We are a small prosthetics workshop that supplies fitting clinics. They ask for a left myoelectric hand on its own forearm socket, for people who have lost a hand below the elbow and need to grip, carry and pinch every day.

1. We will build 100 a year, each complete with socket, battery and muscle sensing.
2. The stump is oval, 75 × 65 mm at the socket's mouth, and enters by about 75 mm. Sensing uses two standard electrodes, 27 × 18 × 10 mm, on forearms 60 to 80 mm across.
3. The hand must pass for an adult's: at most 95 mm across the knuckles, and 220 mm from wrist joint to longest fingertip. The complete arm weighs at most 900 g.
4. It carries 8 kg on the palm, or on a handle hung across four fingers, also with the forearm held level, and stays on the arm.
5. A fingertip or the thumb lifts 0.3 kg. Pinch force is at least 8 N. A push of 9.4 N on a fingertip or 11 N on the thumb's pad must not force it open.
6. The fingers close fully within 2 s. The wearer changes between key pinch and tripod pinch without using the other hand.
7. If power fails, the grip holds, and the wearer can still get free. A knock on the thumb does no damage.
8. The other hand sets the wrist: at least 80° of turn and 15° of tilt each way. It stays as set under the 8 kg.
9. It withstands rain and dripping taps, but not dipping.
10. It charges from a 12 V supply with a 5.5 × 2.1 mm plug. The wearer must have no electrical path to that supply.
11. We have no long-run tooling, and two fitters assemble everything at the bench. They must reach the battery with hand tools.

**Design reasoning**

## What 8 kg does to a hand this size

The hard case is the handle with the forearm level. Each finger takes 20 N, 20 mm beyond its knuckle: 20 × 0.020 = 0.4 N m, held without current. The handle hangs 122 mm from the wrist's tilt axis: 80 × 0.122 = 9.8 N m. A sideways load on the palm's face, 16 mm off the turning axis, twists the wrist with 80 × 0.016 = 1.3 N m.

## Choices that shape the layout

| Question | Chosen | Alternative at the brief's limits | Why it loses |
|---|---|---|---|
| Finger drive | Gearmotor and lead screw in the palm | Both inside the finger | 32 mm of motor and 32.5 mm of screw; the long first phalanx has 39 mm |
| | | Cord on a motor drum | 0.4 N m on a pulley of 5.7 mm radius is 70 N; a drum of 3 mm radius needs 0.21 N m, where even a 150:1 motor stalls at 0.235, and nothing holds it without current |
| Thumb drive | Worm, 20:1 | Spur pair | A 12-tooth pinion of module 0.8 needs a 192 mm wheel |
| Backbone | Aluminium plate | The same plate in PA12 | About 120 MPa of bending; PA12 yields near 42 |
| Wrist tilt | Bolt in three seats | Friction, as for the turn | 9.8 N m needs about 1,250 N on the same washers |
| Suspension | Silicone sleeve with locking pin | Suction alone | 89 N over 4,330 mm² needs 21 kPa of vacuum round a stump that changes volume |

The backbone's figure comes from its windows, 73 mm below the handle: 5.8 N m on 39 mm of plate, 2.7 mm thick at the motor beds.

## Four fingers that hold without current

Each 75:1 gearmotor turns a 4 × 1 screw. A brass nut pulls two links on a 9 mm crank. At the 1 A limit the motor gives about 0.076 N m; at 40% efficiency the screw pulls 2π × 0.076 × 0.4 / 0.001 = 190 N. The crank's shortest arm, with the finger open, is 6.2 mm, so the knuckle gets 1.17 N m at peak and 0.49 rated.

A coated steel tendon bends the middle joint at 0.95 of the knuckle's angle, and a spring opens it. The tip's effective lever is therefore 81 + 0.95 × 42 = 121 mm, and it presses with 9.7 N. The tendon then carries 9.7 × 42 / 6 = 68 N; the rope breaks at 440.

A thrust ball bearing takes the screw's pull. Its 830 N static rating corresponds to about 43 N at an open tip. A thin nut takes pushes the other way. The motor floats in its pocket and carries no thrust.

## A thumb that yields before it breaks

Swing and flexion each have the same kind of drive: a 150:1 gearmotor, a steel worm and a 20-tooth bronze wheel. At 34% efficiency, 0.14 × 20 × 0.34 = 0.95 N m. A tendon also closes the end joint, so the pad's lever is 79 + 0.94 × 27 = 104 mm, and it presses with 9.1 N.

The worm would pass a knock straight into its teeth. Each wheel therefore sits on its hub by a tolerance ring that slips at 2 N m, or 19 N at the pad. The same ring lets the wearer push the thumb open without power. Swing spans 90°, flexion 66°.

## A wrist that rubs one way and locks the other

For turning, two disc springs press the stud's flange between friction washers: 2 × 0.3 × 250 × 0.013 = 1.95 N m, above the 1.3 needed. A lug ends the turn at 90° each way. Loads further off the axis need a bolt here too, which is still to come.

For tilting, a sprung bolt stands in one of three seats, 15 mm from the axis, at -20, 0 and 20°. It carries 9.8 / 0.015 = 650 N and is held on both sides of its fin. A push on its end frees the hinge.

## Socket, supply and leads

The oval cup resists twist. Bending is its weak spot: a handle held out level hangs about 235 mm from the cup's middle, which makes 80 × 0.235 = 19 N m, and I estimate that 3.5 N m already puts 70 kPa on the skin. The sleeve's pin catches in a bought 500 N lock. Above the lock, a 7.4 V, 2 Ah pack sits in the socket's dome.

Six motors at 1 A and 0.1 A for the electronics make 6.1 A, under a 6.3 A fuse and an 8.5 A connector. A two-pole changeover switch connects the pack either to the hand or to the charger, so the hand and electrodes never meet the charging supply.

The power wires climb through the hollow wrist stud, where they have room to twist, and loop outside the palm to the board. The flexion motor's lead hangs in a slack loop for the swing.

## Pieces and processes for 100 a year

| Pieces | Material | Process and what it asks |
|---|---|---|
| Frame, wrist neck | Aluminium 7075-T6 | Milled, then anodised; cutter radii in inside corners |
| Knuckle caps, ear, lock block, brackets | Aluminium 6061-T6 | Milled; cutter radii in inside corners |
| Wrist stud, tendon pulleys | Aluminium 6061-T6 | Turned |
| Socket, liner, adapter, wrist plate, shoe, apron, palm, phalanges, thumb | PA12 | Powder printed; running bores reamed |
| Fingertips, pads, button boot | Silicone | Pressed in small moulds, the fingertips round a core pin |
| Lead screws, shafts, hubs, lock bolt, middle pins, tendon adjusters, thumb axle | Stainless 303 | Turned; squares milled on the shafts, broached in the hubs |
| Worms | Stainless 420 | Turned, hardened, ground |
| Worm wheels | Phosphor bronze | Turned, hobbed, throat milled |
| Bushes, pivot sleeves | Phosphor bronze | Turned |
| Thrust plates | Phosphor bronze | Laser cut, reamed |
| Drive nuts | Brass C360 | Turned, cross-tapped |
| Drag links, pressure plate | Stainless 304 | Laser cut; link holes reamed |
| Springs of finger joints, thumb and lock | Stainless wire | Coiled |
| Control board | FR4 | Reflowed and coated |
| Sensor band | Loop fabric | Laser cut |

Motors, thrust bearings, slip rings, disc springs, sleeve, pin, lock, battery pack, charger and electrodes are bought.

## Bench order and service

Fingers are built with their drives, laid on the frame and closed by cradle and caps. The thumb closes round its worm set and joins the palm shell. Shell, wrist and board follow. The hand then goes on the stud with two screws, the supply is plugged in, and the back cover closes last. For the battery, a fitter undoes two screws and draws out the liner.

## Verdict against the brief

1. **Volume and completeness:** the volume is met; no piece needs long-run tooling. Battery and sensing are in, but the socket still lacks its brace.
2. **Stump and sensing:** met by size. The cup is 79.4 × 69.4 mm, for the stump in a 2 mm sleeve, and 83 − 1.5 − 6 = 75.5 mm deep from brim to sleeve end; the band hooks anywhere from 60 to 80 mm.
3. **Size and mass:** the size is met at 85 mm across and 196 mm long; the mass is open. The pieces add up to about 820 g with sleeve, pin and lock, which leaves about 80 g for the leads, the brace and the turn's bolt. To be weighed.
4. **8 kg:** the fingers meet it, with 0.4 N m against 0.49, and so does the lock with the arm hanging, with 89 N against 500. With the forearm level it is missed at the stump: 19 N m would press the skin with about 380 kPa. The socket needs a stiff brace with a cuff further up the forearm than the sensor band, its size to be worked out from what skin bears and from the mass limit. It must unscrew, so that the liner can still be drawn out for the battery. The wrist is to be tested in that pose: I estimate 230 MPa in the neck and 180 in the frame. In 6061-T6, which yields near 240, that margin would be too thin for a load that could drop, so both are milled from 7075-T6, which yields near 500 but costs more and needs anodising.
5. **Lift and pinch:** lifting is met. The tip asks 0.36 N m of 0.49, the thumb 0.31 of 0.4. Pinch works out at 9.1 N, but that rests on an estimated 34% efficiency, so it is to be tested. Both hold the stated pushes, with limits of 43 N at the fingertip and 19 N at the thumb, if the drives don't run back (see 7). Handle and fingertip load together ask 0.76 N m, above the rating but below the peak.
6. **Closing and pinches:** met unloaded. The nut travels 12.7 mm at 8.4 mm/s: 1.5 s. Key pinch at -10° and tripod at 62° lie inside the motor-driven swing; the muscle signal that calls for the change is still to be set.
7. **Power failure and knocks:** the grip should hold, as screws at 40% efficiency and worms at 34% stay under the 50% above which a load can turn them back. Both are estimates, so this is to be tested; a drive that creeps needs a finer lead. Release is met through the thumb. The fingers have no release of their own; the alternative is to take the arm off by its lock button, so the brace's cuff must open by hand. A knock is to be tested. With rings that slip at 3 N m, I would expect up to 43 MPa in the worms' housings, and PA12 yields near 42; the rings of 2 N m make it 43 × 2 / 3 = 29 MPa and still hold 19 N at the pad. In a tripod pinch the crank has its full 9 mm arm, and index and middle finger together would press with 2 × 9.7 × 9 / 6.2 = 28 N at the 1 A limit and push the thumb open, so the controller holds their motors to 0.5 A there, which makes 14 N.
8. **Wrist:** 90° and 20° are met. The turn holds while the load's centre is within 20 mm of the axis; toward the palm's edge, or on a handle with the hand tilted, it slips, so there the target is missed. The turn needs a bolt of its own, as the tilt has; its room is to be worked out, and the turn will then go in steps. Holding the tilt rests on the test in 4. With the load held level, about 11 N m reaches the stud's flange, where the springs resist only 250 × 0.016 = 4 N m; so the hand rocks by about half a degree, until the pressure plate bottoms after 0.3 mm. That isn't staying as set: the plate's travel must be cut.
9. **Water:** to be tested. Button and lamp are sealed and the boards coated, but the joints have no seals.
10. **Charging:** met, with a 5.5 × 2.1 mm socket, a charger for 9 to 28 V and a switch that parts both poles. The switch is rated 6 A, so a full six-motor stall exceeds it slightly; the controller ends a stall after 0.5 s, but must also hold the six motors together to 5.9 A, which isn't provided yet.
11. **Workshop and battery access:** met as drawn, by two M3 screws and a hexagon key; the brace must keep it so.

The table of pieces and the model below still lack the brace and the turn's bolt. No hand goes to a clinic until both are in, and the other changes and the tests named above are done and passed.

design.py (build123d, millimetres) builds the pieces and their assembly, and ends with product, the parts list, where each made piece names the folder of its shop programs. Its other words: bodies: what moves as one, the first standing still; joins: how the copies of a body hold; joints: a tree, each at 0 in the pose drawn; stops: copies that meet at the end of a range; loops: pins that close a linkage; couples: gears, screws, belts and cables; springs: their two ends; cables: drawn only; order: each copy with the way it comes from, and how far; show: about six seconds of the product at work; beside: lies by the product; yearly: how many are made in a year; spec: the ratings, loads, sizes and flows of such a product; drives: what moves each axis; tools: tool points with their payload. Part 1 of 5:

FILE: design.py
"""Left myoelectric hand prosthesis on its socket: four lead-screw fingers with steel tendons, and a thumb with two worm drives."""

import math
from collections import namedtuple
from functools import cache

from build123d import *


# ---- Socket, adapter and wrist: z from the floor
SOCKET_H = 140
SOCKET_WALL, SOCKET_ROOF = 1.5, 3  # the roof lies under the adapter
SOCKET_ROWS = [(42.3, 68), (47.7, 80), (50.2, 93), (49.5, 104), (46.3, 116), (41.5, 126), (34, 135), (27, SOCKET_H)]  # radius, height
SOCKET_TURN = 33  # of the liner and its screws about z
BEAD_TURN, BEAD_W, BEAD_H, BEAD_TOP, KNOB_Z, KNOB_D, KNOB_R = 229, 1.6, 0.6, 135, 105, 10, 50.5  # the bead down the thumb side of the dome, and the low boss in which it ends
LINER_SCREWS = {-1: (130.5, 35.2), 1: (119, 42.3)}  # height and radius of the head's seat, in front and at the back
LINER_GRIP, LINER_BOSS_D, LINER_BOSS_L = 5, 9, 8.2  # wall under these heads, and the bosses round their inserts
FLARE_R, FLARE, BRIM_R, BRIM_WALL, CUFF_T, CUFF_H = 12, 40, 2, 2.3, 1.5, 13  # the cup flares out to a round brim, and the sleeve runs 20 past it
BRIM_H = round(CUFF_T + BRIM_R + (FLARE_R - BRIM_R) * math.sin(math.radians(FLARE)), 2)
CUP_ROWS = [(BRIM_H, 39.7, 34.7), (30, 38.8, 34), (55, 36, 31.5), (70, 30.5, 27.5), (80, 21, 20), (83, 16, 16)]  # height and half axes of the oval cup, for a stump of 70 to 76 in its sleeve
CUP_H, CUP_FLOOR, LINER_H, LINER_WALL, SLEEVE_WALL, SLEEVE_END = CUP_ROWS[-1][0], 3, 102, 1.5, 2, 6
LOCK_D, LOCK_H, LOCK_TURN, LOCK_REACH, LOCK_SCREW_R = 30, 12, 160, 39.5, 11  # shuttle lock and its button
LOCK_PIN_D, LOCK_PIN_L, LOCK_PIN_THREAD = 6, 16, 5
LOCK_TEETH, LOCK_NOTCH, LOCK_FLOOR, LOCK_OVER = (7.5, 9.5, 11.5, 13.5), 0.6, 1, 0.5  # shoulders of the pin, depth and floor of a notch; the last has passed the pawl by 0.5 when the sleeve bottoms
PANELS = {"switch": (28, 47, 98), "charging": (-38, 45, 113), "button": (LOCK_TURN - 90, 47.5, CUP_H + CUP_FLOOR + LOCK_H / 2)}  # flats at the back of the socket: turn, radius, height
PANEL_WALL, BUTTON_HOLE = 2, 18
BOOT_D, BOOT_WALL, BOOT_SKIN, BOOT_RISE, BOOT_STEM, BOOT_SQUEEZE, BOOT_BARB = 21, 1.5, 0.8, 2.5, 6, 0.3, 0.7  # the silicone boot that closes that hole
PACK_L, PACK_W, PACK_H, TAPE_T, PACK_ROOM = 52, 34, 21, 2, 2  # two 103450 cells with their protection board, and room for them to swell
STRAP_X, STRAP_W, STRAP_T, PACK_R, KERB_T, KERB_H = 18.5, 10, 1, 3, 1.5, 4  # two straps round pack and deck, the pack's edges, and the bay's kerb
PLUG_W, PLUG_T, PLUG_L, PLUG_Z = 10.2, 5.2, 8, 12  # XT30 on the pack's end
CHARGER_L, CHARGER_W, CHARGER_R, CHARGER_Z, CHARGER_TAPE_T = 25, 17, 42.5, 106, 1
ADAPTER_H, ADAPTER_R, ADAPTER_BACK, HEEL_H = 11, 26.5, 34, 3.2
ADAPTER_WALL, ADAPTER_ROOF = 3.3, 2  # round and over its hollow
WRIST_Y = 4  # the wrist's axis lies toward the back of the hand
NECK_H = 13
EAR_X, EAR_R, EAR_Z = 23, 7, -5.5
STUD_D, STUD_BORE, STUD_FIT, STUD_PLAY, NECK_GAP = 18, 8, 0.05, 0.3, 0.3  # the stud's play in the neck and in the adapter
WRIST_TURN, STOP_R, STOP_H, TRACK_R = 90, 12.9, 2.7, 14.7  # each way, the lug under the neck that ends it, and that lug's track
STUD_FLANGE_D, STUD_FLANGE_H, STUD_PCD = 32, 3, 40
FRICTION_BORE, FRICTION_T, PRESSURE_BORE, PRESSURE_T, KEY_W, KEY_R = 20, 1, 12, 1, 5, 19  # friction washers, and the plate with two keys that presses them
DISC_D, DISC_BORE, DISC_T, DISC_H = 20, 10.2, 0.5, 0.7  # disc spring DIN 2093 C 20, 1.15 high when free
SHIM_BORE, SHIM_D, SHIM_T, WELL_FLOOR = 15, 21, 0.5, 6  # DIN 988, in a well of the socket
WELL_DEPTH, PRESSURE_TRAVEL = PRESSURE_T + 2 * DISC_H + SHIM_T, 0.3  # a push on the hand bottoms the plate before the springs are flat
KEY_RELIEF = 1  # in the adapter, so that the plate follows the washers as they wear
STUD_H, STUD_CHAMFER = ADAPTER_H + NECK_H - FRICTION_T - 2, 0.5
STUD_HOLLOW_D, STUD_HOLLOW_H = 14, 13  # room in which the wires twist
STUD_SCREW_Z = ADAPTER_H + NECK_H + EAR_Z - FRICTION_T
FOOT_X = 11  # the two brackets, and the screws that hold them on ear and lock block
NECK_SCREWS = [(x, y) for x in (-FOOT_X, FOOT_X) for y in (-6.5, 9)]
HAND_Z = SOCKET_H + ADAPTER_H + NECK_H

# ---- Wrist hinge: y and z from the pivot through the ears
WRIST_TILT, HINGE_GAP, INSIDE_R = 20, 0.2, 2.6  # each way; room beside what tilts; milled inside corners
NECK_W, NECK_D, NECK_BOSS_R, NECK_FOOT = 30, 19, 4, NECK_GAP - NECK_H - EAR_Z
CORE_W, CORE_D, FIN_T, FIN_RIM, FIN_SLOT = 16, 21, 4.5, 4.5, 2.5  # the neck's tall middle round the stud, and its fin with the lock's three seats
EAR_IN, EAR_TAB, ARM_X, ARM_Y = 16.2, (11.5, 3.5), 20.5, -14  # the ear's inner face, the end of its tab, and its arm for the apron
FLANGE_X, FLANGE_Y, FLANGE_Z = 8.5, -9, 1  # inner face, front and underside of the flanges under the wrist plate
TRUNNION_BORE, TRUNNION_SEAT, TRUNNION_X, WRIST_SEAT_X, WRIST_HOLE, WRIST_HEAD_ROOM = 6, 5, 12, 20, 3.2, 6.5  # the screws in the ears clamp two sleeves and the neck on the stud
SHOE_Y, SHOE_TOP, SHOE_WINDOW, SHOE_WING_Y = -12.2, -1.2, (17, -2.5), -4.5  # face and top of the shoe, width and top of its window, end of its wings
APRON_SIDE, APRON_HALF = [(-16.8, 5.4), (-16.8, 3.2), (-15.2, -1.5)], [(20.3, 5.4), (20.3, 1.2), (16, 1.2), (13.5, -1.5)]
FACE_SCREW_D, FACE_THREAD, FACE_DRILL, FACE_HEAD_ROOM = 1.6, 5.5, 6.3, 3.5
SHOE_SCREW, APRON_SCREW = (12, -10.6, -4.6), (18, -15.3, 3.3)  # seats of their heads, on both sides
BOLT_R, BOLT_ANGLE, BOLT_BORE, BOLT_PLAY, BOLT_GUIDE, BOLT_BOSS_D = 15, 10, 4, 0.06, 3.3, 7.4  # the lock's bolt lies behind the neck
BOSS_X, CATCH_BORE, CATCH_L, FIN_ROOM = FIN_T / 2 + HINGE_GAP, 4.2, 1.8, 0.4  # a boss on each side of the fin, the head's seat in the lock block's, and room round the fin
BOLT_END, BOLT_HEAD_END, BOLT_TRAVEL, BOLT_BUTTON_D, BOLT_WAIST_D, BOLT_TAIL_D = -23.5, 4.7, 6.8, 3, 2.2, 2.5
BOLT_SPRING_D, BOLT_SPRING_WIRE, BOLT_SPRING_L, BOLT_SPRING_FREE, BOLT_SPRING_COILS = 3.6, 0.3, 10.7, 13.5, 7.5
BOLT_REAM, BOLT_FLOOR, BOLT_DRILL = BOLT_HEAD_END + BOLT_TRAVEL + 0.7, BOLT_HEAD_END + BOLT_SPRING_L, BOLT_BORE - 0.2
BOLT_SEATS = [(BOLT_R * math.cos(a), BOLT_R * math.sin(a)) for a in (math.radians(BOLT_ANGLE + k * WRIST_TILT) for k in (-1, 0, 1))]
BOLT_AT = BOLT_SEATS[1]

# ---- Palm: z from the underside of the wrist plate, the palm faces -y
PLATE_W, PLATE_FRONT, PLATE_BACK, PLATE_R, PLATE_H = 46, -21, 19, 10, 6
PLATE_POCKET = (-3.5, -14.8, 26, 7.5)  # middle and size of the pocket that lightens it
STUD_ROOM = (12, CORE_D, 1.2)  # in its underside
FRAME_Y, FRAME_T, POST_T = 7.5, 3, 8
FRAME_BACK = FRAME_Y + FRAME_T
SPINE_W, SPINE_TOP, SPINE_R, SPINE_BACK = 30.5, 40, 3, FRAME_BACK + 1.5  # the frame is thicker from its feet to above the lead slots
BAR_Z, BAR_SLOPE = 80.5, 0.16  # lower edge of the thick knuckle bar at x = 0, and its fall toward the little finger
EDGE = [(6, -23, 23), (11, -27, 25), (21, -32, 30.5), (36, -35.5, 36), (55, -37, 41), (74, -37.2, 46), (90, -37.2, 47)]  # z, thumb side, little-finger side
SHELL_ROWS = [  # z, front at the thumb side, front at the little-finger side, crown, corner, lean of the sides
    (6.1, -21, -21, 0.1, 11, 0.2), (11, -22, -22, 0.4, 12, 0.6), (21, -22.5, -19.5, 1, 11, 2), (36, -22, -13, 1.2, 6, 3.5),
    (45, -19, -10.3, 0.8, 4, 4), (55, -12, -10, 0.2, 3, 4), (65, -10, -10, 0.1, 3, 4), (89, -10, -10, 0.1, 3, 4)]
COVER_ROWS = [  # z at x = 0, fall toward the little finger, depth, crown, corner
    (6.1, 0, 8.3, 0.2, 7.5), (12, 0, 9.5, 0.8, 8.5), (24, 0.02, 10.5, 1.5, 9), (42, 0.07, 11, 2, 9), (62, 0.13, 11, 2, 9), (72, 0.15, 9.8, 1.8, 8), (77.5, 0.16, 7.4, 1, 6), (80.2, 0.16, 4.6, 0.3, 3.8)]
WALL, FRONT_WALL, COVER_WALL = 1.8, 2.6, 1.5
PALM_TOP = [(-42, 87.5), (-6, 87.5), (-1, 85.8), (7.5, 85.1), (12, 82), (17, 80.7), (26, 79.4), (31, 77), (36, 76.2), (50, 73.7)]
PAD_OUTLINE = [(-31, 60), (-25, 55), (32.5, 42.5), (41, 72.5), (30, 75.5), (24, 78.3), (11, 80.5), (6, 83.8), (-7, 85.3), (-13, 84.5), (-29.5, 84.5)]
PAD_SEAT_Y, PAD_T = -9, 2.2
PAD_CENTRE, PAD_PITCH, PAD_GROOVE, PAD_GROOVE_DEPTH, PAD_RINGS = (-20.5, 58.5), 3.5, 1.3, 0.8, 16
PAD_SCREWS = [(-22, 80), (32.5, 70)]
PAD_BOSS_D, PAD_BOSS_H = 4, 1.7  # the screws tighten on these, not on the rubber
PAD_STUDS, PAD_STUD_D, PAD_BARB = [(-19, 61), (5, 54), (28, 49), (-8, 80), (18, 74)], 3, 0.5  # pulled through the shell
SHELL_SCREWS, SHELL_SEAT_Y, SHELL_BOSS_Y = [(1, 44.5), (22.5, 39)], -10.7, -9
SCALLOPS = [(19, 25.5, 9, -13.2), (21.5, 16, 5.5, -15)]  # left edge, bottom, height and floor of the two scallops in the heel of the palm
HEEL_SCREW, HEEL_SEAT_Y, HEEL_LUG_Y = (16.5, 10.5), -19.3, -17.6
SIDE_SCREW, SIDE_SEAT_X, SIDE_LUG_X = (-10.5, 10.5), 24, 22
CORNER_SCREW, CORNER_SEAT_X, CORNER_LUG_X = (-5.2, 69), 41, 39.8
FOOT_W, FOOT_FRONT, FOOT_H, SOLE_T, SOLE_ENDS = 8, 2, 20, 4, (-7, 17)  # a bracket's upright, and its sole in the wrist plate
FOOT_SCREWS = [(x, z) for x in (-FOOT_X, FOOT_X) for z in (10, 16.5)]
COVER_SCREWS, COVER_SEAT_Y = [(-18.5, 10.5), (18.5, 10.5), (-31, 78), (38, 66.5)], 13.5
BOARD_Y, BOARD_T = 13.5, 1.6
POWER_X, SENSOR_X = 23.4, -21  # the board's edges at the sockets of supply and sensors
BOARD_OUTLINE = [(-29, 42), (31.5, 42), (31.5, 54.2), (POWER_X + 1, 54.2), (POWER_X, 55.2), (POWER_X, 63), (POWER_X + 1, 64), (27, 64), (27, 70.4),
                 (SENSOR_X, 76.8), (SENSOR_X, 57), (SENSOR_X - 1, 56), (-29, 56)]  # set back from the lead clamps, for the plugs
BOARD_SCREWS = [(-25.8, 52.5), (28.5, 51.5), (24, 67.2), (-9.5, 71.8)]
MOTOR_PLUGS = {"thumb": -24, "index": -14, "middle": -4, "swing": 6, "ring": 16, "little": 26}  # x of the sockets at the board's lower edge
POWER_PLUG_Z, SENSOR_PLUG_Z, LAMP = 59.3, 62, (3, 70.5)
HEADER_L, HEADER_W, HEADER_H, HEADER_PITCH = 9.9, 9.7, 4.4, 3  # the supply's socket, Micro-Fit 3.0 43650-0200
HEADER_PEG_D, HEADER_PEG_BACK = 3, 4.6  # the hole for its peg, and how far that lies behind the mouth
POWER_PLUG_OUT, POWER_PLUG_H = 7.7, 7  # its plug 43645-0200 beyond the mouth, and that plug's latch above the board
HOOD_ROOM, HOOD_R, HOOD_DEPTH, HOOD_LEAN = 0.5, 1, 3.5, 30  # inside of the back cover's hood over both
LENS_D, LENS_L, LENS_HEAD_D, LENS_HEAD_H, LENS_SEAT_Y, LENS_BOSS_Y = 2.5, 4.5, 4, 1, 21.2, 19  # light pipe over the lamp
PLUG_Y = BOARD_Y + BOARD_T + 1.5
LEAD_D, WIRE_D, SENSOR_LEAD_D = 2, 1.5, 2.6
GRIP_D, GRIP_Y, GRIP_SQUEEZE = 4.4, FRAME_Y + POST_T, 0.15  # the cover clamps each lead that leaves it on a boss of the frame
LEAD_GRIPS = {"thumb": (-28, 22, LEAD_D), "sensor": (-33, SENSOR_PLUG_Z, SENSOR_LEAD_D), "out": (24.5, 16.5, WIRE_D), "in": (38.3, 58.8, WIRE_D)}  # x, z, lead

# ---- Fingers: x across, z along, flexion about +x
Finger = namedtuple("Finger", "name x z fan size bent")  # knuckle, fan, long or short, flexion from open as it stands
Size = namedtuple("Size", "first outer back bend")  # lengths of the phalanges, backward lean when open, bend of the middle joint as it stands
LONG, SHORT = Size(39, 50, 8, 13), Size(33, 42.5, 15, 20)
FINGERS = [Finger("index", -25, 101.5, 0, LONG, 0), Finger("middle", -5.5, 101, 3, LONG, 4), Finger("ring", 14, 96, 7, LONG, 0), Finger("little", 33, 90, 10, SHORT, 0)]
KNUCKLE_Y, KNUCKLE_TRAVEL = 9, 90
SHUT_STOP, STOP_LUG_R = 91, 10.3  # a lug on the first phalanx meets the frame there
PIN_D, KNUCKLE_PIN_L, MIDDLE_PIN_L = 3, 16, 13.2
MIDDLE_PIN_D, KNURL_D, KNURL_L = PIN_D - 0.03, PIN_D + 0.08, 2.2
REAMED, TIGHT = 0.03, 0.03  # play on a dowel in a reamed bore, and a dowel's press
SLOT_W, SLOT_DEPTH = 11.6, 8.5  # between two posts, and below the knuckle pin
PIN_SEAT_L = KNUCKLE_PIN_L + 1.6
POST_W, END_POST_W, POST_TOP, POST_BASE = 8, 6, 10.5, -12.5
CAP_PROFILE = [(0, POST_BASE), (-14, POST_BASE), (-14, -11.4), (-11.9, -10), (-5.8, 9), (-2.5, POST_TOP), (0, POST_TOP)]  # y, z
CAP_SCREW_Z, CAP_SEATS, CAP_BORE, CAP_CHAMFER = 5.6, (8, 4), 4.2, 0.4  # seats of the lower and the upper head
POST_THREAD, POST_DRILL, POST_CHAMFER, BAR_CHAMFER = 5, 6.2, 2.5, 2.5  # depths of the M2 holes, bevels on the back
ROOT_R, ROOT_W, HUB_W, HEAD_R, FORK_W, CHEEK_DOME = 7.5, 10.4, 11.1, 9.3, 13.6, 3.4
ROOT_SCREW, ROOT_SEAT_X = (-4.2, 12), 4
TONGUE_R, TONGUE_W, FORK_GAP, TONGUE_NECK, TONGUE_THROAT = 8.7, 5, 5.4, (-3.6, 5.4), 3  # the neck's front and back, and the hollow in its front
TIP_BASE, TIP_SLANT = 11, 0.3  # the cover's lower edge on the axis, and its rise toward the palm side
TIP_SCREW, TIP_SEAT_X = (1.8, 17.5), 5.9
RIB_PITCH, RIB_GAP, RIB_DEPTH = 1.9, 0.7, 0.5
TENDON_D, PULLEY_R, DRUM_R = 0.9, 5.7, 6  # stainless rope 7 x 19 of 0.7 in a nylon coat, 440 N; radii to its centre
PULLEY_D, PULLEY_W, PULLEY_BORE = 12.6, 2.6, PIN_D + REAMED
FERRULE_D, FERRULE_H, FERRULE_L, FERRULE_Y, GROOVE_W = 3, 5, 4, 2.6, 1  # an oval sleeve, whose seat bears more than the rope
EYE_D, EYE_T, EYE_DROP, EYE_BARREL, EYE_SEAT_W = 6.4, 0.8, 11.7, 4, 8.4  # the tendon's swaged eye, below the knuckle
EYE_Y = KNUCKLE_Y + PULLEY_R - EYE_T / 2
ADJUSTER_D, ADJUSTER_T, ADJUSTER_HOLE, SPIGOT_D, THROW, TURNING_HOLE = 7, 1.3, 2.2, 4, 0.5, (-2.6, 1)  # the eccentric in that eye sets the middle joint by 5 degrees each way
SPRING_WIRE, SPRING_R, SPRING_PITCH, SPRING_TURNS, SPRING_LEGS, SPRING_PRELOAD = 0.5, 3.75, 0.6, 4, (14, 7), 55
SPRING_X, SPRING_SPLAY = 2.1, 45  # plane of the lower leg, and the upper leg's lean toward the back
Coil = namedtuple("Coil", "wire r pitch wrap legs preload")
FINGER_COIL = Coil(SPRING_WIRE, SPRING_R, SPRING_PITCH, 360 * SPRING_TURNS + LONG.bend - SPRING_SPLAY, SPRING_LEGS, SPRING_PRELOAD)

# ---- Finger drive
DRIVE_Y = 2.5
CRANK, CRANK_OPEN, CRANK_PIN_D, CRANK_PIN_L = 9, 48, 2.5, 10  # radius, and angle above the horizontal with the finger open
LINK_L, LINK_W, LINK_T, LINK_GAP = 20, 5, 1.5, 7.2
NUT_D, NUT_W, TRUNNION_D = 7, 6.9, 2.44
SCREW_D, SCREW_PITCH, SCREW_L = 4, 1, 32.5  # lead screw with a 60 degree thread, 4 x 1; length from the motor's face
MOTOR_DROP = 43  # the motor's face below the knuckle
COLLAR_D, COLLAR_TOP, SEAT_TO, RELIEF_D, RELIEF_W, SET_SCREW_Z = 8, 4.2, 12.9, 2.7, 1.5, 2.6
BEARING_BORE, BEARING_D, BEARING_W, BEARING_WASHER = 5, 10, 4, 1.25  # thrust ball bearing F5-10M
THRUST_Z, THRUST_T, TAB_SLOT = COLLAR_TOP + BEARING_W, 2, (9, 2.1)  # the plate that it bears on, and the frame's slot for that plate's tab
THRUST_HALF = [(3.4, -6.8), (5.5, -4), (5.5, FRAME_Y - DRIVE_Y), (3.4, FRAME_Y - DRIVE_Y), (3.4, 7.2), (2.8, 7.8)]
LOCKNUT_Z, LOCKNUT_FLATS, LOCKNUT_H, LOCKNUT_PITCH = THRUST_Z + THRUST_T + 0.05, 8, 2.5, 0.5
LOCKNUT_THREAD = LOCKNUT_Z - 1.5 * LOCKNUT_PITCH
FLOAT, LEAD_IN = 0.25, 0.5  # the motors hang on their shafts, and their pockets only keep them from turning
MOTOR_BED, MOTOR_BED_W, MOTOR_BED_DEPTH = (-30.5, 9), 13, 0.3  # in the frame, from the motor's face
WINDOW_L, WINDOW_W, WINDOW_DROP = 18, 9, 52  # windows that lighten the frame behind three of the motors
ROUND_WINDOWS, ROUND_WINDOW_D = [(-25, 43), (-25, 60.5), (-23.5, 77), (-2.5, 76), (10.5, 72)], 8  # and round ones, where it bears little
CRADLE_Y, CRADLE_SIDE, CRADLE_DROP, CRADLE_SEAT_Y, CRADLE_HEAD_ROOM = -4.5, 7.6, 56, -1.5, 5.3
MOTOR_W, MOTOR_H, MOTOR_GEARS, MOTOR_CAN, MOTOR_BACK = 12, 10, 9, 15, 32  # N20 with encoder
MOTOR_SHAFT, MOTOR_FLAT, MOTOR_SHAFT_L, MOTOR_BOSS, MOTOR_BOSS_H = 3, 2.5, 9, 4, 0.8
ENCODER_AT, MAGNET_D = MOTOR_GEARS + MOTOR_CAN + 2, 7.6
SHAFT_REAM, SHAFT_DRILL, SHAFT_DRILL_D = 9.2, 9.8, 2.8  # depths from the motor's face

# ---- Thumb: the base reaches along -y from the swing axis; in the thumb, z runs to the tip and +y is the gripping side
SWING_AT, SWING_TURN, SWING_RANGE = (-28, -17), -45, (-25, 65)
BASE_BOTTOM, BASE_TOP, BASE_W, BASE_R, BASE_GAP, BASE_NOSE, FORK_FLOOR = 20, 45.5, 23, 7, 16.5, 8.3, 6.6
SKIRT_H, CHEEK_RIBS, CHEEK_RIB_PITCH, CHEEK_RIB_AT = 1.5, 4, 2.2, (-12, 26.3)  # the skirt covers the swing wheel
LUG_GAP, LUG_TOP, LUG_R, LIP_R, LIP_BOTTOM = 0.3, 52.5, 6.2, 11, 9.5
PIVOT_REACH, PIVOT_Z, THUMB_LEAN, THUMB_RANGE = 21.5, 33, 41, (-20, 46)
THUMB_ROWS = [  # z, half width, back, front, corner
    (-15, 9, -13.6, 13.8, 4), (0, 9.5, -13.5, 13.6, 4.5), (10, 10, -12.7, 13.3, 5), (32, 10, -11.5, 11.8, 5), (45, 10, -10.6, 12.1, 5), (52, 10, -10.2, 11.8, 5), (64, 10, -10.2, 11.8, 5)]
THUMB_TIP_ROWS = [(40, 11, -10.4, 12, 1.2), (52, 11, -10.1, 11.7, 1.2), (57, 11, -9.6, 11.3, 1.3), (62, 11, -9.2, 9.6, 1.8), (66, 10.3, -9, 7.8, 3),
                  (75, 8.6, -7.9, 6.6, 3.5), (85.5, 7, -7, 2, 3), (91.3, 4.6, -6.2, -0.9, 2.2), (93.5, 2, -4.7, -2.3, 1)]
THUMB_ROOT_W, THUMB_HEEL_R = 16, 13.2
THUMB_JOINT, THUMB_NOSE_R, THUMB_STEP = (0.8, 52), 10.8, [(-12, 58.5), (-6.8, 62.8), (-12, 63.4)]  # the end joint, and the step behind the nail
AXLE_BORE, AXLE_SEAT_X, AXLE_HEAD_ROOM, AXLE_THREAD, AXLE_DRILL = 4.5, 10, 6.6, 5.5, 7
THUMB_SCREW, THUMB_SEAT_X, NOSE_SCREW = (-0.3, 73.5), 7, (7.1, 44)
THUMB_PEGS, THUMB_PEG_HOLE = [(-4.5, 14), (7.6, 54.2)], 2.6  # the second stands in a slot
THUMB_TENDON_X, BASE_DRUM_R, TIP_DRUM_R = 9.15, 7.5, 8  # the tendon crosses the flank from a drum in the base's cheek to one in the end segment's
FLAT_FERRULE, FLAT_FERRULE_Y = (1.8, 4), 1  # its two stops, and their seats past the top of each drum
THUMB_COIL = Coil(0.6, 2.9, 0.7, 5 * 360 + 90, (7.5, 14.5), 50)  # opens the end joint
COIL_HALF = THUMB_COIL.pitch * THUMB_COIL.wrap / 720
COIL_ROOM = COIL_HALF + 0.7
THUMB_NICK, THUMB_NICK_D, THUMB_NICK_X = (11, 39.5), 3, 4.5  # the nick in each gripping edge
THUMB_PAD_ROWS = [(62.8, 6, 0, 11, 4), (65, 7.6, -1, 12.3, 5.5), (70, 8.3, -3, 13, 6.5), (79, 7.7, -5, 11.2, 6.5), (86.5, 6, -6, 7, 5), (90.3, 3.8, -6, 2.6, 3), (91.6, 1.8, -5, 0.2, 1.5)]
THUMB_PAD_SEAT = [(8.6, 62.5), (6.2, 66), (5.2, 75), (0.4, 85.5), (-2.3, 92.3)]
THUMB_PAD_FOOT, THUMB_PAD_FOOT_W = [(6.3, 68.3), (-3.8, 68.3), (-5.4, 70.5), (-5.4, 78), (-5, 85), (1.2, 85), (5.7, 75)], 6  # a tongue between the halves
THUMB_PAD_EYES = [(THUMB_SCREW, 5.6), ((-1.3, 81.2), 3)]  # two bosses of the halves pass through that tongue
THUMB_LEAD, THUMB_LEAD_W = [(-11.1, -14), (-11.1, 2), (-9, 20), (-7, 41)], 2.4

# ---- Worm drive of both thumb axes: z from the mesh toward the motor, the wheel lies at -y
MODULE, TEETH, WORM_PITCH_D, PRESSURE, BACKLASH = 0.8, 20, 7.2, 20, 0.1
WORM_LEAD, WORM_D, WORM_ROOT_D = math.pi * MODULE, WORM_PITCH_D + 2 * MODULE, WORM_PITCH_D - 2.5 * MODULE
LEAD_ANGLE = math.degrees(math.atan(MODULE / WORM_PITCH_D))
WHEEL_D, WHEEL_ROOT_D, HOB_GAP = MODULE * (TEETH + 2), MODULE * (TEETH - 2.5), 0.9  # the gaps are hobbed that wide on the pitch circle, and then hollowed to the worm
CENTRES = (MODULE * TEETH + WORM_PITCH_D) / 2 + 0.1  # opened; with the backlash, the reamed seats may come out 0.13 close before the mesh binds
WORM_HALF, WORM_HUB, WORM_HUB_D, WORM_SET_SCREW, WORM_MOTOR, WORM_SHOULDER = 3.8, (5.8, 9), 7, 7.4, 13.4, -4.6
BUSH_D, BUSH_FLANGE_D, BUSH_FLANGE_T = 6, 8, 1
WORM_BUSH, END_BUSH = (4.5, 3), (3, 4)  # bore and length, at the motor's end and at the outer end
WORM_SHIM_D, WORM_SHIM_T, END_PLAY = 6, 0.3, 0.03  # DIN 988, chosen from 0.1 to 0.6 to leave the worm 0.05 of end play at most
BARREL = [(4.7, -8.9), (5.9, -6), (5.9, WORM_MOTOR)]  # outside of the worm's housing: radius, z
GEAR_SCREW_D, GEAR_SCREW_L, GEAR_GRIP, GEAR_PILOT, GEAR_BOSS_D, GEAR_HEAD_ROOM = 2.2, 9.5, 3.5, 1.7, 5.6, 4.6  # tapping screws that close both housings, and the wall under their heads
GEAR_SCREWS = [(-5.7, -10), (-8.3, 11.3)]  # y, z: one beside each bush of the thumb, from its back half
HUMP_ROOM, HUMP_WINDOW = [(16.5, 6.4), (19.6, 3.6)], 14.5  # radii and half widths of the base's room for that housing, and the height over which it opens on the swing shaft
SADDLE, SADDLE_ENDS = [(14.6, THUMB_ROOT_W / 2), (14.6, 6.1), (16.3, 6.1), (18.8, 3.9)], (-11, -4.4)  # the thumb fills it round the end bush, to 0.2 from the swing shaft
HUB_BORE, HEAD_BORE, SQUARE_BORE, WHEEL_BORE = 9, 8, 5, 10
WHEEL_FACE, WHEEL_L, WHEEL_HUB_D, SQUARE = 5, 10, HUB_BORE - 0.06, SQUARE_BORE - 0.06  # the squares are bonded in the hubs
SQUARE_PRESS, HEAD_CORNER = 0.08, 0.8  # squares and square head are pressed into the base; corners of that head's pocket
WORM_TILT, SWING_Z = 19, BASE_BOTTOM - WHEEL_L / 2
SHAFT_HEAD_D, SQUARE_CORNERS, SHAFT_LEAD_IN, SHAFT_THREAD, SHAFT_TAP_DRILL = HEAD_BORE - 0.06, 6.6, 0.6, 7, 9
SWING_SHAFT = (BASE_TOP - BASE_BOTTOM + WHEEL_L - 0.2, LUG_TOP - BASE_TOP)  # length of the square and of the head
SWING_STUB = (4, 5)  # diameter and height of its end, which shows above the upper lug
PIVOT_SEAT_X = 9.9
PIVOT_HEAD, PIVOT_HEAD_D, PIVOT_HEAD_H = 12, 16, 2.3  # a square head takes the thumb's torque into the base
PIVOT_SHAFT = (BASE_W / 2 + PIVOT_SEAT_X - PIVOT_HEAD_H, PIVOT_HEAD_H)
SWING_Y = SWING_AT[1] + CENTRES
LID_Y, LID_T, LID_END, LID_REACH = SWING_Y + MOTOR_H / 2 + FLOAT, 1.7, -38, 7.5  # the lid's face, its tab over the motor, its outer end, and its screws from the worm's axis
LID_BOTTOM, LID_TOP = (SWING_Z + s * (LID_REACH + GEAR_BOSS_D / 2) for s in (-1, 1))  # it ends 1.2 below the finger motors' magnets
LID_SCREWS = [(-35, SWING_Z + LID_REACH), (-35, SWING_Z - LID_REACH), (-28, SWING_Z - LID_REACH)]
TIE_SCREW, STAY_SCREW = (-18, 24), (-23, 16)  # from the frame's back: one through the lid into the shell, one into the lid

BAND_AT, BAND_R, BAND_H, BAND_T, HOOK_T = (105, 30), 41, 25, 1.5, 1.5
BAND_LAP, BAND_FLAT, BAND_TAIL, BAND_RISE = 50, 2, 40, BAND_T + HOOK_T  # the lap in degrees, and the free tail by which it is pulled tight
BAND_RUN = [(BAND_FLAT, BAND_R, 180), (BAND_FLAT, BAND_R + BAND_RISE / 2, 180), (BAND_FLAT, BAND_R + BAND_RISE, BAND_LAP), (20, 12, 60)]  # a straight, then a bend's radius and angle
ELECTRODE_L, ELECTRODE_W, ELECTRODE_T = 27, 18, 10

SOCKET_CAP = {1.6: (3, 1.6, 1.5), 2: (3.8, 2, 1.5), 2.5: (4.5, 2.5, 2), 3: (5.5, 3, 2.5)}  # ISO 4762: head, height, key
BUTTON = {2.5: (4.7, 1.4, 1.5), 3: (5.7, 1.65, 2)}  # ISO 7380
COUNTERSUNK = {2: (4.48, 1.24, 1.3), 3: (6.72, 1.86, 2)}  # ISO 10642
TAP_DRILL = {1.6: 1.25, 2: 1.6, 2.5: 2.05, 3: 2.5, 4: 3.3}
CLEAR = {1.6: 2, 2: 2.4, 2.5: 2.9, 3: 3.4}
BREAK = 0.3  # chamfer on small turned pieces

UP, DOWN = (Align.CENTER, Align.CENTER, Align.MIN), (Align.CENTER, Align.CENTER, Align.MAX)
CUT, KEEP = Mode.SUBTRACT, Mode.INTERSECT


# ---- Geometry helpers

def sin(degrees):
    return math.sin(math.radians(degrees))


def cos(degrees):
    return math.cos(math.radians(degrees))


def between(rows, at):
    """The row at a place, on curves that pass through the given rows without overshooting them."""
    steps = [b[0] - a[0] for a, b in zip(rows, rows[1:])]
    rates = [[(v - u) / h for u, v in zip(a, b)] for a, b, h in zip(rows, rows[1:], steps)]
    slopes = [rates[0], *([2 * p * q / (p + q) if p * q > 0 else 0 for p, q in zip(a, b)] for a, b in zip(rates, rates[1:])), rates[-1]]
    k = min(max(sum(r[0] <= at for r in rows) - 1, 0), len(steps) - 1)
    t, h = min(max((at - rows[k][0]) / steps[k], 0), 1), steps[k]
    return (at, *[(1 + 2 * t) * (1 - t) ** 2 * a + t * (1 - t) ** 2 * h * p + t * t * (3 - 2 * t) * b + t * t * (t - 1) * h * q for a, b, p, q in zip(rows[k], rows[k + 1], slopes[k], slopes[k + 1])][1:])


def even(rows, count):
    """Rows at even steps along the surface, so that a loft through them doesn't bulge."""
    run = [0]
    for a, b in zip(rows, rows[1:]):
        run.append(run[-1] + math.hypot(b[0] - a[0], max(abs(v - u) for u, v in zip(a[1:], b[1:]))))
    return [between([(s, *r) for s, r in zip(run, rows)], run[-1] * k / (count - 1))[1:] for k in range(count)]


def limb(rows, count=20):
    """A smooth body along z through rows of z, half width, two y and a corner radius."""
    with BuildPart() as body:
        for z, half, y0, y1, corner in even(rows, count):
            with BuildSketch(Plane.XY.offset(z)):
                with Locations((0, (y0 + y1) / 2)):
                    RectangleRounded(2 * half, y1 - y0, min(corner, 0.9 * half, 0.45 * (y1 - y0)))
        loft()
    return body.part


def arch(z, fall, x0, x1, base, left, right, crown, corner, lean):
    """A section of the palm: two leaning sides on a base line, round corners and a crowned face."""
    at = lambda x, y: Vector(x, y, z - fall * x)
    p0, p1, c0, c1 = at(x0, base), at(x1, base), at(x0 + lean, left), at(x1 - lean, right)
    middle = (c0 + c1) / 2 + Vector(0, math.copysign(2 * crown, left - base), 0)
    toward = lambda a, b: a + (b - a).normalized() * min(corner, 0.9 * (b - a).length)
    s0, f0, f1, s1 = toward(c0, p0), toward(c0, middle), toward(c1, middle), toward(c1, p1)
    return Wire([Edge.make_line(p0, s0), Edge.make_bezier(s0, c0, f0), Edge.make_bezier(f0, middle, f1), Edge.make_bezier(f1, c1, s1), Edge.make_line(s1, p1), Edge.make_line(p1, p0)])


def front(y):
    """Sketch plane with x across and z up; it extrudes toward the palm side."""
    return Plane.XZ.offset(-y)


def rod(d, start, end, mode=Mode.ADD):
    way = Vector(end) - Vector(start)
    add(Solid.make_cylinder(d / 2, way.length, Plane(origin=start, z_dir=way)), mode=mode)


def block(xs, ys, zs, mode=Mode.ADD):
    add(Solid.make_box(xs[1] - xs[0], ys[1] - ys[0], zs[1] - zs[0], Plane(origin=(xs[0], ys[0], zs[0]))), mode=mode)


def polygon(points, mode=Mode.ADD):
    area = sum(a[0] * b[1] - a[1] * b[0] for a, b in zip(points, points[1:] + points[:1]))
    return Polygon(*(points if area > 0 else points[::-1]), align=None, mode=mode)


def prism(plane, points, amount, mode=Mode.ADD, both=False):
    with BuildSketch(plane) as outline:
        polygon(points)
    extrude(plane * outline.sketch_local, amount=amount, dir=plane.z_dir, both=both, mode=mode)


def turned(points):
    """A body of revolution about z from its half section (radius, z)."""
    with BuildPart() as body:
        with BuildSketch(Plane.XZ):
            polygon(points)
        revolve(axis=Axis.Z)
    return body.part


def sector(radii, zs, half):
    """Part of a ring about z, which reaches that angle to each side of +y."""
    with BuildPart() as ring:
        with BuildSketch(Plane.XZ.rotated((0, 0, 90 - half))):
            polygon([(radii[0], zs[0]), (radii[1], zs[0]), (radii[1], zs[1]), (radii[0], zs[1])])
        revolve(axis=Axis.Z, revolution_arc=2 * half)
    return ring.part


def mouth(width, y, zs):
    """A pocket's way in, from its axis to +y, with a lead-in."""
    w = width / 2
    prism(Plane.XY.offset(zs[0]), [(-w, 0), (w, 0), (w, y - LEAD_IN), (w + LEAD_IN, y), (-w - LEAD_IN, y), (-w, y - LEAD_IN)], zs[1] - zs[0])


def trough(steps, toward=0):
    """Room for a drive along z, from steps of start, end and diameter; it opens toward +y by the given length."""
    with BuildPart() as room:
        for z0, z1, d in steps:
            rod(d, (0, 0, z0), (0, 0, z1))
            if toward:
                mouth(d, toward, (z0, z1))
    return room.part


def motor_room(toward=0):
    """Pocket for a gearmotor whose face lies on z = 0, with 1 mm round its encoder's magnet."""
    w, h, magnet = MOTOR_W / 2 + FLOAT, MOTOR_H / 2 + FLOAT, -ENCODER_AT - 1.5
    with BuildPart() as room:
        block((-w, w), (-h, h), (magnet, FLOAT))
        rod(MAGNET_D + 2, (0, 0, magnet), (0, 0, -MOTOR_BACK - 1))
        if toward:
            mouth(2 * w, toward, (-MOTOR_BACK - 1, FLOAT))
    return room.part


def both_sides(half):
    """An outline from its half at +x."""
    return [*half, *[(-x, y) for x, y in half[::-1]]]


def spot(place, x=0, y=0, z=0):
    return (place * Pos(x, y, z)).position


def way(place, x=0, y=0, z=0):
    return (spot(place, x, y, z) - place.position).normalized()


# ---- Places in the hand

def knuckle(f):
    return Pos(f.x, KNUCKLE_Y, f.z) * Rot(0, f.fan, 0)


def first(f):
    return knuckle(f) * Rot(f.bent - f.size.back, 0, 0)


def outer(f):
    return first(f) * Pos(0, 0, f.size.first) * Rot(f.size.bend, 0, 0)


def drive(f):
    """The face of the finger's motor."""
    return knuckle(f) * Pos(0, DRIVE_Y - KNUCKLE_Y, -MOTOR_DROP)


def linkage(bent):
    """Crank pin (y, z), nut (z) and the links' lean, from the knuckle."""
    y, z = -CRANK * cos(CRANK_OPEN - bent), CRANK * sin(CRANK_OPEN - bent)
    lean = math.degrees(math.asin((DRIVE_Y - KNUCKLE_Y - y) / LINK_L))
    return y, z, z - LINK_L * cos(lean), lean


def links(f):
    y, z, _, lean = linkage(f.bent)
    return knuckle(f) * Pos(0, y, z) * Rot(lean, 0, 0)


def nut(f):
    return knuckle(f) * Pos(0, DRIVE_Y - KNUCKLE_Y, linkage(f.bent)[2])


def below(f, across, drop):
    """x and z of a point beside and below a knuckle."""
    return f.x + across * cos(f.fan) - drop * sin(f.fan), f.z - across * sin(f.fan) - drop * cos(f.fan)


def midway(k, drop):
    """x and z between two neighbouring drives."""
    return tuple(round((a + b) / 2, 1) for a, b in zip(below(FINGERS[k], 0, drop), below(FINGERS[k + 1], 0, drop)))


Post = namedtuple("Post", "x z fan w")
POSTS = [Post(*below(FINGERS[0], -(SLOT_W + END_POST_W) / 2, 0), FINGERS[0].fan, END_POST_W),
         *[Post((a.x + b.x) / 2, (a.z + b.z) / 2, (a.fan + b.fan) / 2, POST_W) for a, b in zip(FINGERS, FINGERS[1:])],
         Post(*below(FINGERS[3], (SLOT_W + POST_W) / 2, 0), FINGERS[3].fan - 1, POST_W)]
CAP_SCREWS = [below(p, 0, z) for p in POSTS for z in (-CAP_SCREW_Z, CAP_SCREW_Z)]
TENDON_SCREWS = [below(f, THROW, EYE_DROP) for f in FINGERS]
TABS = [below(f, 0, MOTOR_DROP - THRUST_Z - THRUST_T / 2) for f in FINGERS]
CRADLE_SCREWS = [midway(0, 23), midway(2, 23), midway(0, 39), midway(1, 39), midway(2, 39)]
CRADLE_PEGS, PEG_D = [midway(k, 30) for k in range(3)], 5  # they carry the cradle's share of the drives' pull
LEAD_SLOTS = [below(f, across, MOTOR_DROP + ENCODER_AT - 1) for f, across in zip(FINGERS, (3, 2, 2, 0))]
WINDOWS = [(below(f, 0, WINDOW_DROP), f.fan) for f in FINGERS[1:]]
LEAD_SLOT_L, LEAD_SLOT_W, NOTCH_W, NOTCH_TOP = 10, 6, 13, 21
SWING_DRIVE = Plane(origin=(SWING_AT[0], SWING_Y, SWING_Z), x_dir=(0, 0, -1), z_dir=(1, 0, 0)).location
BASE = Pos(*SWING_AT, 0) * Rot(0, 0, SWING_TURN)
PIVOT = Pos(0, -PIVOT_REACH, PIVOT_Z) * Rot(THUMB_LEAN, 0, 0)
BASE_DRUM, END_JOINT = Pos(0, -PIVOT_REACH, PIVOT_Z) * Rot(180, 0, 0), Pos(0, *THUMB_JOINT)
THUMB_DRIVE = Rot(WORM_TILT, 0, 0) * Pos(0, CENTRES, 0)
CASE_SCREWS = [*[tuple(spot(THUMB_DRIVE, 0, *at))[1:] for at in GEAR_SCREWS], NOSE_SCREW]
WORM_MOTOR_PLACE = Pos(0, 0, WORM_MOTOR) * Rot(0, 180, 0)
WHEEL_PLACE = Plane(origin=(0, -CENTRES, 0), x_dir=(0, 1, 0), z_dir=(1, 0, 0)).location
BUSH_PLACES = [Pos(0, 0, WORM_HUB[1] + END_PLAY), Pos(0, 0, WORM_SHOULDER - WORM_SHIM_T) * Rot(180, 0, 0)]
BUSH_SEATS = (WORM_SHOULDER - WORM_SHIM_T - BUSH_FLANGE_T, WORM_HUB[1] + END_PLAY + BUSH_FLANGE_T)
THREAD_ROOM, THREAD_END, FLANGE_ROOM = WORM_D + 0.7, WORM_HALF + 0.6, BUSH_FLANGE_D + 0.5
WORM_ROOM = [(BARREL[0][1] - 3, BUSH_SEATS[0], BUSH_D), (BUSH_SEATS[0], -THREAD_END, FLANGE_ROOM), (-THREAD_END, THREAD_END, THREAD_ROOM), (THREAD_END, BUSH_SEATS[1], FLANGE_ROOM), (BUSH_SEATS[1], WORM_MOTOR, BUSH_D)]
WHEEL_ROOM = WHEEL_D + 0.6

# ---- Palm

def make_frame():
    """Flat backbone of the palm, with the knuckle bar and its five posts."""
    heights = [6, 8.5, 11, 16, 21, 28.5, 36, 45.5, 55, 64.5, 74]
    left, right = ([(between(EDGE, z)[k], z) for z in heights] for k in (1, 2))
    crest = []
    for k, p in enumerate(POSTS):
        drops = [SLOT_DEPTH + (p.z - f.z) * cos(f.fan) + (p.x - f.x) * sin(f.fan) for f in (FINGERS[max(k - 1, 0)], FINGERS[min(k, 3)])]
        crest += [below(p, -p.w / 2, drops[0]), below(p, -p.w / 2, -POST_TOP), below(p, p.w / 2, -POST_TOP), below(p, p.w / 2, drops[1])]
    with BuildPart() as frame:
        with BuildSketch(front(FRAME_Y)) as outline:
            with BuildLine():
                for side in (left, right):
                    for k in range(0, len(side) - 2, 2):
                        ThreePointArc(*side[k:k + 3])
                FilletPolyline(left[-1], *crest[1:-1], right[-1], radius=1.6)
                FilletPolyline(left[0], (-NOTCH_W / 2, PLATE_H), (-NOTCH_W / 2, NOTCH_TOP), (NOTCH_W / 2, NOTCH_TOP), (NOTCH_W / 2, PLATE_H), right[0], radius=3)  # way for the leads from the wrist
            make_face()
            with Locations(*LEAD_SLOTS):
                SlotOverall(LEAD_SLOT_L, LEAD_SLOT_W, mode=CUT)
            with Locations(*[Location(at, 90 - fan) for at, fan in WINDOWS]):
                SlotOverall(WINDOW_L, WINDOW_W, mode=CUT)
        extrude(amount=POST_T, dir=(0, 1, 0))
        prism(front(FRAME_BACK), [(-50, 0), (60, 0), (60, BAR_Z - 60 * BAR_SLOPE), (-50, BAR_Z + 50 * BAR_SLOPE)], -POST_T, CUT)
        back = FRAME_Y + POST_T
        bar = Plane(origin=(0, 0, BAR_Z), x_dir=(0, 1, 0), z_dir=(1, 0, -BAR_SLOPE))
        prism(bar, [(back - BAR_CHAMFER - 1, -1), (back + 1, -1), (back + 1, BAR_CHAMFER + 1)], 60, CUT, both=True)
        for p in POSTS:
            top = Plane(origin=(p.x, 0, p.z), x_dir=(0, 1, 0), z_dir=(cos(p.fan), 0, -sin(p.fan)))
            prism(top, [(back - POST_CHAMFER - 1, POST_TOP + 1), (back + 1, POST_TOP + 1), (back + 1, POST_TOP - POST_CHAMFER - 1)], p.w / 2 + 1, CUT, both=True)
        with BuildSketch(front(FRAME_BACK)):
            RectangleRounded(SPINE_W, 2 * SPINE_TOP, SPINE_R)
            add(outline.sketch_local, mode=KEEP)
        extrude(amount=SPINE_BACK - FRAME_BACK, dir=(0, 1, 0))
        for x, z in BOARD_SCREWS:
            rod(5, (x, FRAME_BACK, z), (x, BOARD_Y, z))
        for x, z, _ in LEAD_GRIPS.values():
            rod(GRIP_D, (x, FRAME_BACK, z), (x, GRIP_Y, z))
        for f in FINGERS:
            with BuildSketch(front(FRAME_Y)):  # seats of the knuckle pin
                with Locations(Location((f.x, f.z), -f.fan)):
                    RectangleRounded(PIN_SEAT_L, PIN_D, 1.1)
            extrude(amount=-PIN_D, mode=CUT)
            with BuildSketch(front(EYE_Y)):  # seat of the tendon's eye
                with Locations(Location(below(f, 0, EYE_DROP), -f.fan)):
                    Rectangle(EYE_SEAT_W, 17)
            extrude(amount=-POST_T, mode=CUT)
            with BuildSketch(front(FRAME_Y)):  # the motor's bed
                with Locations(Location(below(f, 0, MOTOR_DROP - sum(MOTOR_BED) / 2), -f.fan)):
                    RectangleRounded(MOTOR_BED_W, MOTOR_BED[1] - MOTOR_BED[0], 5)
            extrude(amount=-MOTOR_BED_DEPTH, mode=CUT)
        with BuildSketch(front(FRAME_Y)):  # slots for the thrust plates
            with Locations(*[Location(at, -f.fan) for at, f in zip(TABS, FINGERS)]):
                SlotOverall(*TAB_SLOT)
        extrude(amount=-FRAME_T, mode=CUT)
        for x, z in CAP_SCREWS:
            add(Pos(x, FRAME_Y, z) * Rot(90, 0, 0) * blind_thread(2, POST_THREAD, POST_DRILL), mode=CUT)
        for d, places in ((2, TENDON_SCREWS + BOARD_SCREWS), (2.5, CRADLE_SCREWS + COVER_SCREWS), (CLEAR[2.5], [TIE_SCREW, STAY_SCREW]), (CLEAR[3], FOOT_SCREWS), (PEG_D, CRADLE_PEGS), (ROUND_WINDOW_D, ROUND_WINDOWS)):
            for x, z in places:
                rod(d, (x, FRAME_Y, z), (x, back, z), CUT)
    return frame.part


def blind_thread(d, thread, drilled):
    """A tapped hole into -z, with its drill's point."""
    r = TAP_DRILL[d] / 2
    return turned([(0, 0), (d / 2, 0), (d / 2, -thread), (r, -thread), (r, -drilled), (0, -drilled - r * math.tan(math.radians(20)))])


def cap(width):
    with BuildPart() as part:
        with BuildSketch(Plane.YZ) as profile:
            polygon(CAP_PROFILE)
            for corner, radius in ((CAP_PROFILE[3], 3.2), (CAP_PROFILE[4], 5)):
                fillet(profile.vertices().sort_by_distance(corner)[0], radius)
        extrude(amount=width / 2, both=True)
        chamfer(part.edges().filter_by(Plane.YZ), CAP_CHAMFER)
        for z, seat in zip((-CAP_SCREW_Z, CAP_SCREW_Z), CAP_SEATS):
            rod(CLEAR[2], (0, 0, z), (0, -15, z), CUT)
            rod(CAP_BORE, (0, -seat, z), (0, -15, z), CUT)
    return part.part


def make_knuckle_cap():
    return cap(POST_W)


def make_end_cap():
    return cap(END_POST_W)


@cache
def palm_body(hollow):
    rows = [(z, *between(EDGE, z)[1:], *between(SHELL_ROWS, z)[1:]) for z in (6.1 + 82.9 * k / 20 for k in range(21))]
    if hollow:
        rows = [(z - 0.5 * (k == 0), x0 + WALL + 0.7 * (z < 20), x1 - WALL - 0.3 * (z < 20), a + FRONT_WALL, b + FRONT_WALL, crown, max(corner - WALL, 1.5), lean) for k, (z, x0, x1, a, b, crown, corner, lean) in enumerate(rows)]
    return Solid.make_loft([arch(z, 0, x0, x1, FRAME_Y + hollow, *rest) for z, x0, x1, *rest in rows])


def under_top(drop=0):
    return [(PALM_TOP[0][0], 0), (PALM_TOP[-1][0], 0), *[(x, z - drop) for x, z in PALM_TOP[::-1]]]


def pad_face(grow):
    with BuildSketch() as face:
        polygon(PAD_OUTLINE)
        fillet(face.vertices(), 1.5)
        if grow:
            offset(amount=grow)
    return face.sketch


def thumb_notch(grow):
    """Room in which the thumb's base swings."""
    r = BASE_R + 0.6 + grow
    with BuildPart() as notch:
        with BuildSketch(Plane.XY.offset(BASE_BOTTOM - LUG_GAP - grow)):
            with BuildLine():
                arc = CenterArc(SWING_AT, r, 42, 46)
                Polyline(arc @ 1, arc @ 1 + arc % 1 * 25, (-50, -45), arc @ 0 - arc % 0 * 30, arc @ 0)
            make_face()
        extrude(amount=BASE_TOP - BASE_BOTTOM + 2 * (LUG_GAP + grow), dir=(0, 0, 1))
    return notch.part


def worm_barrel():
    return turned([(0, BARREL[0][1]), *BARREL, (0, BARREL[-1][1])])


def lid_face():
    """Outline of the swing worm's housing, where it stands out beside the wrist plate."""
    with BuildSketch() as face:
        with Locations((LID_END, SWING_Z)):
            RectangleRounded(-PLATE_W / 2 - LUG_GAP - LID_END, LID_TOP - LID_BOTTOM, GEAR_BOSS_D / 2, align=(Align.MIN, Align.CENTER))
    return face.sketch


def make_palm_shell():
    sx, sy = SWING_AT
    lug, face, (tx, tz) = BASE_BOTTOM - LUG_GAP, sx + WORM_MOTOR - FLOAT, TIE_SCREW
    with BuildPart() as room:
        add(palm_body(1))
        prism(front(20), under_top(WALL), 50, KEEP)
        extrude(front(PAD_SEAT_Y + WALL) * pad_face(WALL), amount=20, dir=(0, -1, 0), mode=CUT)
        add(thumb_notch(WALL), mode=CUT)
        prism(front(LID_Y), [(-40, 0), (-13, 0), (-13, 23), (-14, 23), (-16, LID_TOP), (-40, LID_TOP)], 30, CUT)  # bed of the swing drive
        block((-14, -4.5), (SWING_Y - MOTOR_H / 2 - FLOAT - WALL, LID_Y), (0, 23), CUT)  # and of its motor
        rod(7.5, (tx, LID_Y, tz), (tx, -30, tz), CUT)
        rod(WHEEL_ROOM + 3, (sx, sy, 0), (sx, sy, lug + WHEEL_L), CUT)
        rod(2 * BASE_R + 2, (sx, sy, BASE_TOP), (sx, sy, LUG_TOP + 2), CUT)
        for x, z in SHELL_SCREWS:
            rod(8, (x, SHELL_BOSS_Y, z), (x, -30, z), CUT)
        for x, z, h, floor in SCALLOPS:
            block((x - 1.4, 50), (-30, floor + 1.4), (z - 1.4, z + h + 1.4), CUT)
        block((10, 50), (-30, HEEL_LUG_Y), (0, 15), CUT)
        rod(7, (SIDE_LUG_X, *SIDE_SCREW), (30, *SIDE_SCREW), CUT)  # boss under the side screw's head
    with BuildPart() as shell:
        add(palm_body(0))
        prism(front(20), under_top(), 50, KEEP)
        add(thumb_notch(0), mode=CUT)
        with Locations((sx, sy, 0)):  # the two lugs of the thumb's swing hinge
            add(turned([(0, BASE_TOP + LUG_GAP), (LUG_R, BASE_TOP + LUG_GAP), (LUG_R, LUG_TOP - 1.8), (LUG_R - 0.9, LUG_TOP), (0, LUG_TOP)]))
            add(turned([(0, LIP_BOTTOM), (LIP_R - 1.5, LIP_BOTTOM), (LIP_R, LIP_BOTTOM + 1.5), (LIP_R, 12.5), (WHEEL_ROOM / 2 + 1.1, 14), (WHEEL_ROOM / 2 + 1.1, lug), (0, lug)]))
        with Locations(SWING_DRIVE):
            add(worm_barrel())
        extrude(front(LID_Y) * lid_face(), amount=GEAR_SCREW_L - GEAR_GRIP + 2.2, dir=(0, -1, 0))
        add(room.part, mode=CUT)
        extrude(front(PAD_SEAT_Y) * pad_face(0.2), amount=6, dir=(0, -1, 0), mode=CUT)
        block((-33, 40.2), (CRADLE_Y - 0.2, 10), (72.5, 95), CUT)  # the cradle's top shows between the caps
        with Locations(SWING_DRIVE):
            add(trough(WORM_ROOM), mode=CUT)
        with Locations(SWING_DRIVE * WORM_MOTOR_PLACE):
            add(motor_room(LID_Y - SWING_Y), mode=CUT)
        block((-45, face), (SWING_Y, 10), (SWING_Z - THREAD_ROOM / 2, SWING_Z + THREAD_ROOM / 2), CUT)  # the worm drops into this trough, and the lid's saddles follow it
        block((-45, face), (LID_Y, 10), (0, LID_TOP + 0.2), CUT)
        rod(WHEEL_ROOM, (sx, sy, SWING_Z - WHEEL_FACE / 2 - 0.1), (sx, sy, lug + WHEEL_L - 1.5), CUT)
        rod(HUB_BORE, (sx, sy, 0), (sx, sy, SWING_Z), CUT)
        rod(HEAD_BORE, (sx, sy, BASE_TOP), (sx, sy, 70), CUT)
        for x, z in LID_SCREWS:
            rod(GEAR_PILOT, (x, LID_Y, z), (x, LID_Y + GEAR_GRIP - GEAR_SCREW_L - 0.6, z), CUT)
        rod(3.5, (tx, LID_Y, tz), (tx, LID_Y - 6.2, tz), CUT)
        for x, z, h, floor in SCALLOPS:
            with BuildSketch(front(floor)):
                with Locations((x + 15, z + h / 2)):
                    RectangleRounded(30, h, 2)
            extrude(amount=20, mode=CUT)
        for (x, z), seat, d in (*[(at, SHELL_SEAT_Y, 5.2) for at in SHELL_SCREWS], (HEEL_SCREW, HEEL_SEAT_Y, 6.5)):
            rod(CLEAR[2.5], (x, seat + 3, z), (x, -30, z), CUT)
            rod(d, (x, seat, z), (x, -30, z), CUT)
        for x, z in SHELL_SCREWS:
            rod(7, (x, SHELL_BOSS_Y, z), (x, CRADLE_Y, z), CUT)
        for x, z in PAD_SCREWS:
            rod(PAD_BOSS_D, (x, PAD_SEAT_Y + 0.5, z), (x, PAD_SEAT_Y - PAD_BOSS_H, z))
            with Locations(Pos(x, PAD_SEAT_Y - PAD_T, z) * Rot(90, 0, 0)):
                CounterSinkHole(CLEAR[2] / 2, COUNTERSUNK[2][0] / 2, PAD_T, 90)
        for d, places in ((CLEAR[2], PAD_SCREWS), (PAD_STUD_D, PAD_STUDS)):
            for x, z in places:
                rod(d, (x, CRADLE_Y, z), (x, -30, z), CUT)
        rod(CLEAR[2], (SIDE_LUG_X - 1, *SIDE_SCREW), (30, *SIDE_SCREW), CUT)
        with Locations(Pos(SIDE_SEAT_X, *SIDE_SCREW) * Rot(0, 90, 0)):
            add(turned([(0, -COUNTERSUNK[2][0] / 2), (COUNTERSUNK[2][0] / 2, 0), (COUNTERSUNK[2][0] / 2, 4), (0, 4)]), mode=CUT)
        rod(4.5, (CORNER_LUG_X, *CORNER_SCREW), (CORNER_SEAT_X, *CORNER_SCREW))
        rod(1.9, (CORNER_LUG_X, *CORNER_SCREW), (50, *CORNER_SCREW), CUT)
        rod(3.5, (CORNER_SEAT_X, *CORNER_SCREW), (50, *CORNER_SCREW), CUT)
        block((CORNER_LUG_X - 4, CORNER_LUG_X), (PAD_SEAT_Y + WALL, FRAME_Y), (CORNER_SCREW[1] - 2.5, CORNER_SCREW[1] + 2.5), CUT)
        block((SIDE_LUG_X - 4, SIDE_LUG_X), (SIDE_SCREW[0] - 3.2, FRAME_Y), (0, 14), CUT)
        prism(Plane.XY, [(12.6, HEEL_LUG_Y), (19.4, HEEL_LUG_Y), (20.5, -15.6), (20.5, -10), (12.6, -10)], 14.2, CUT)
    return shell.part
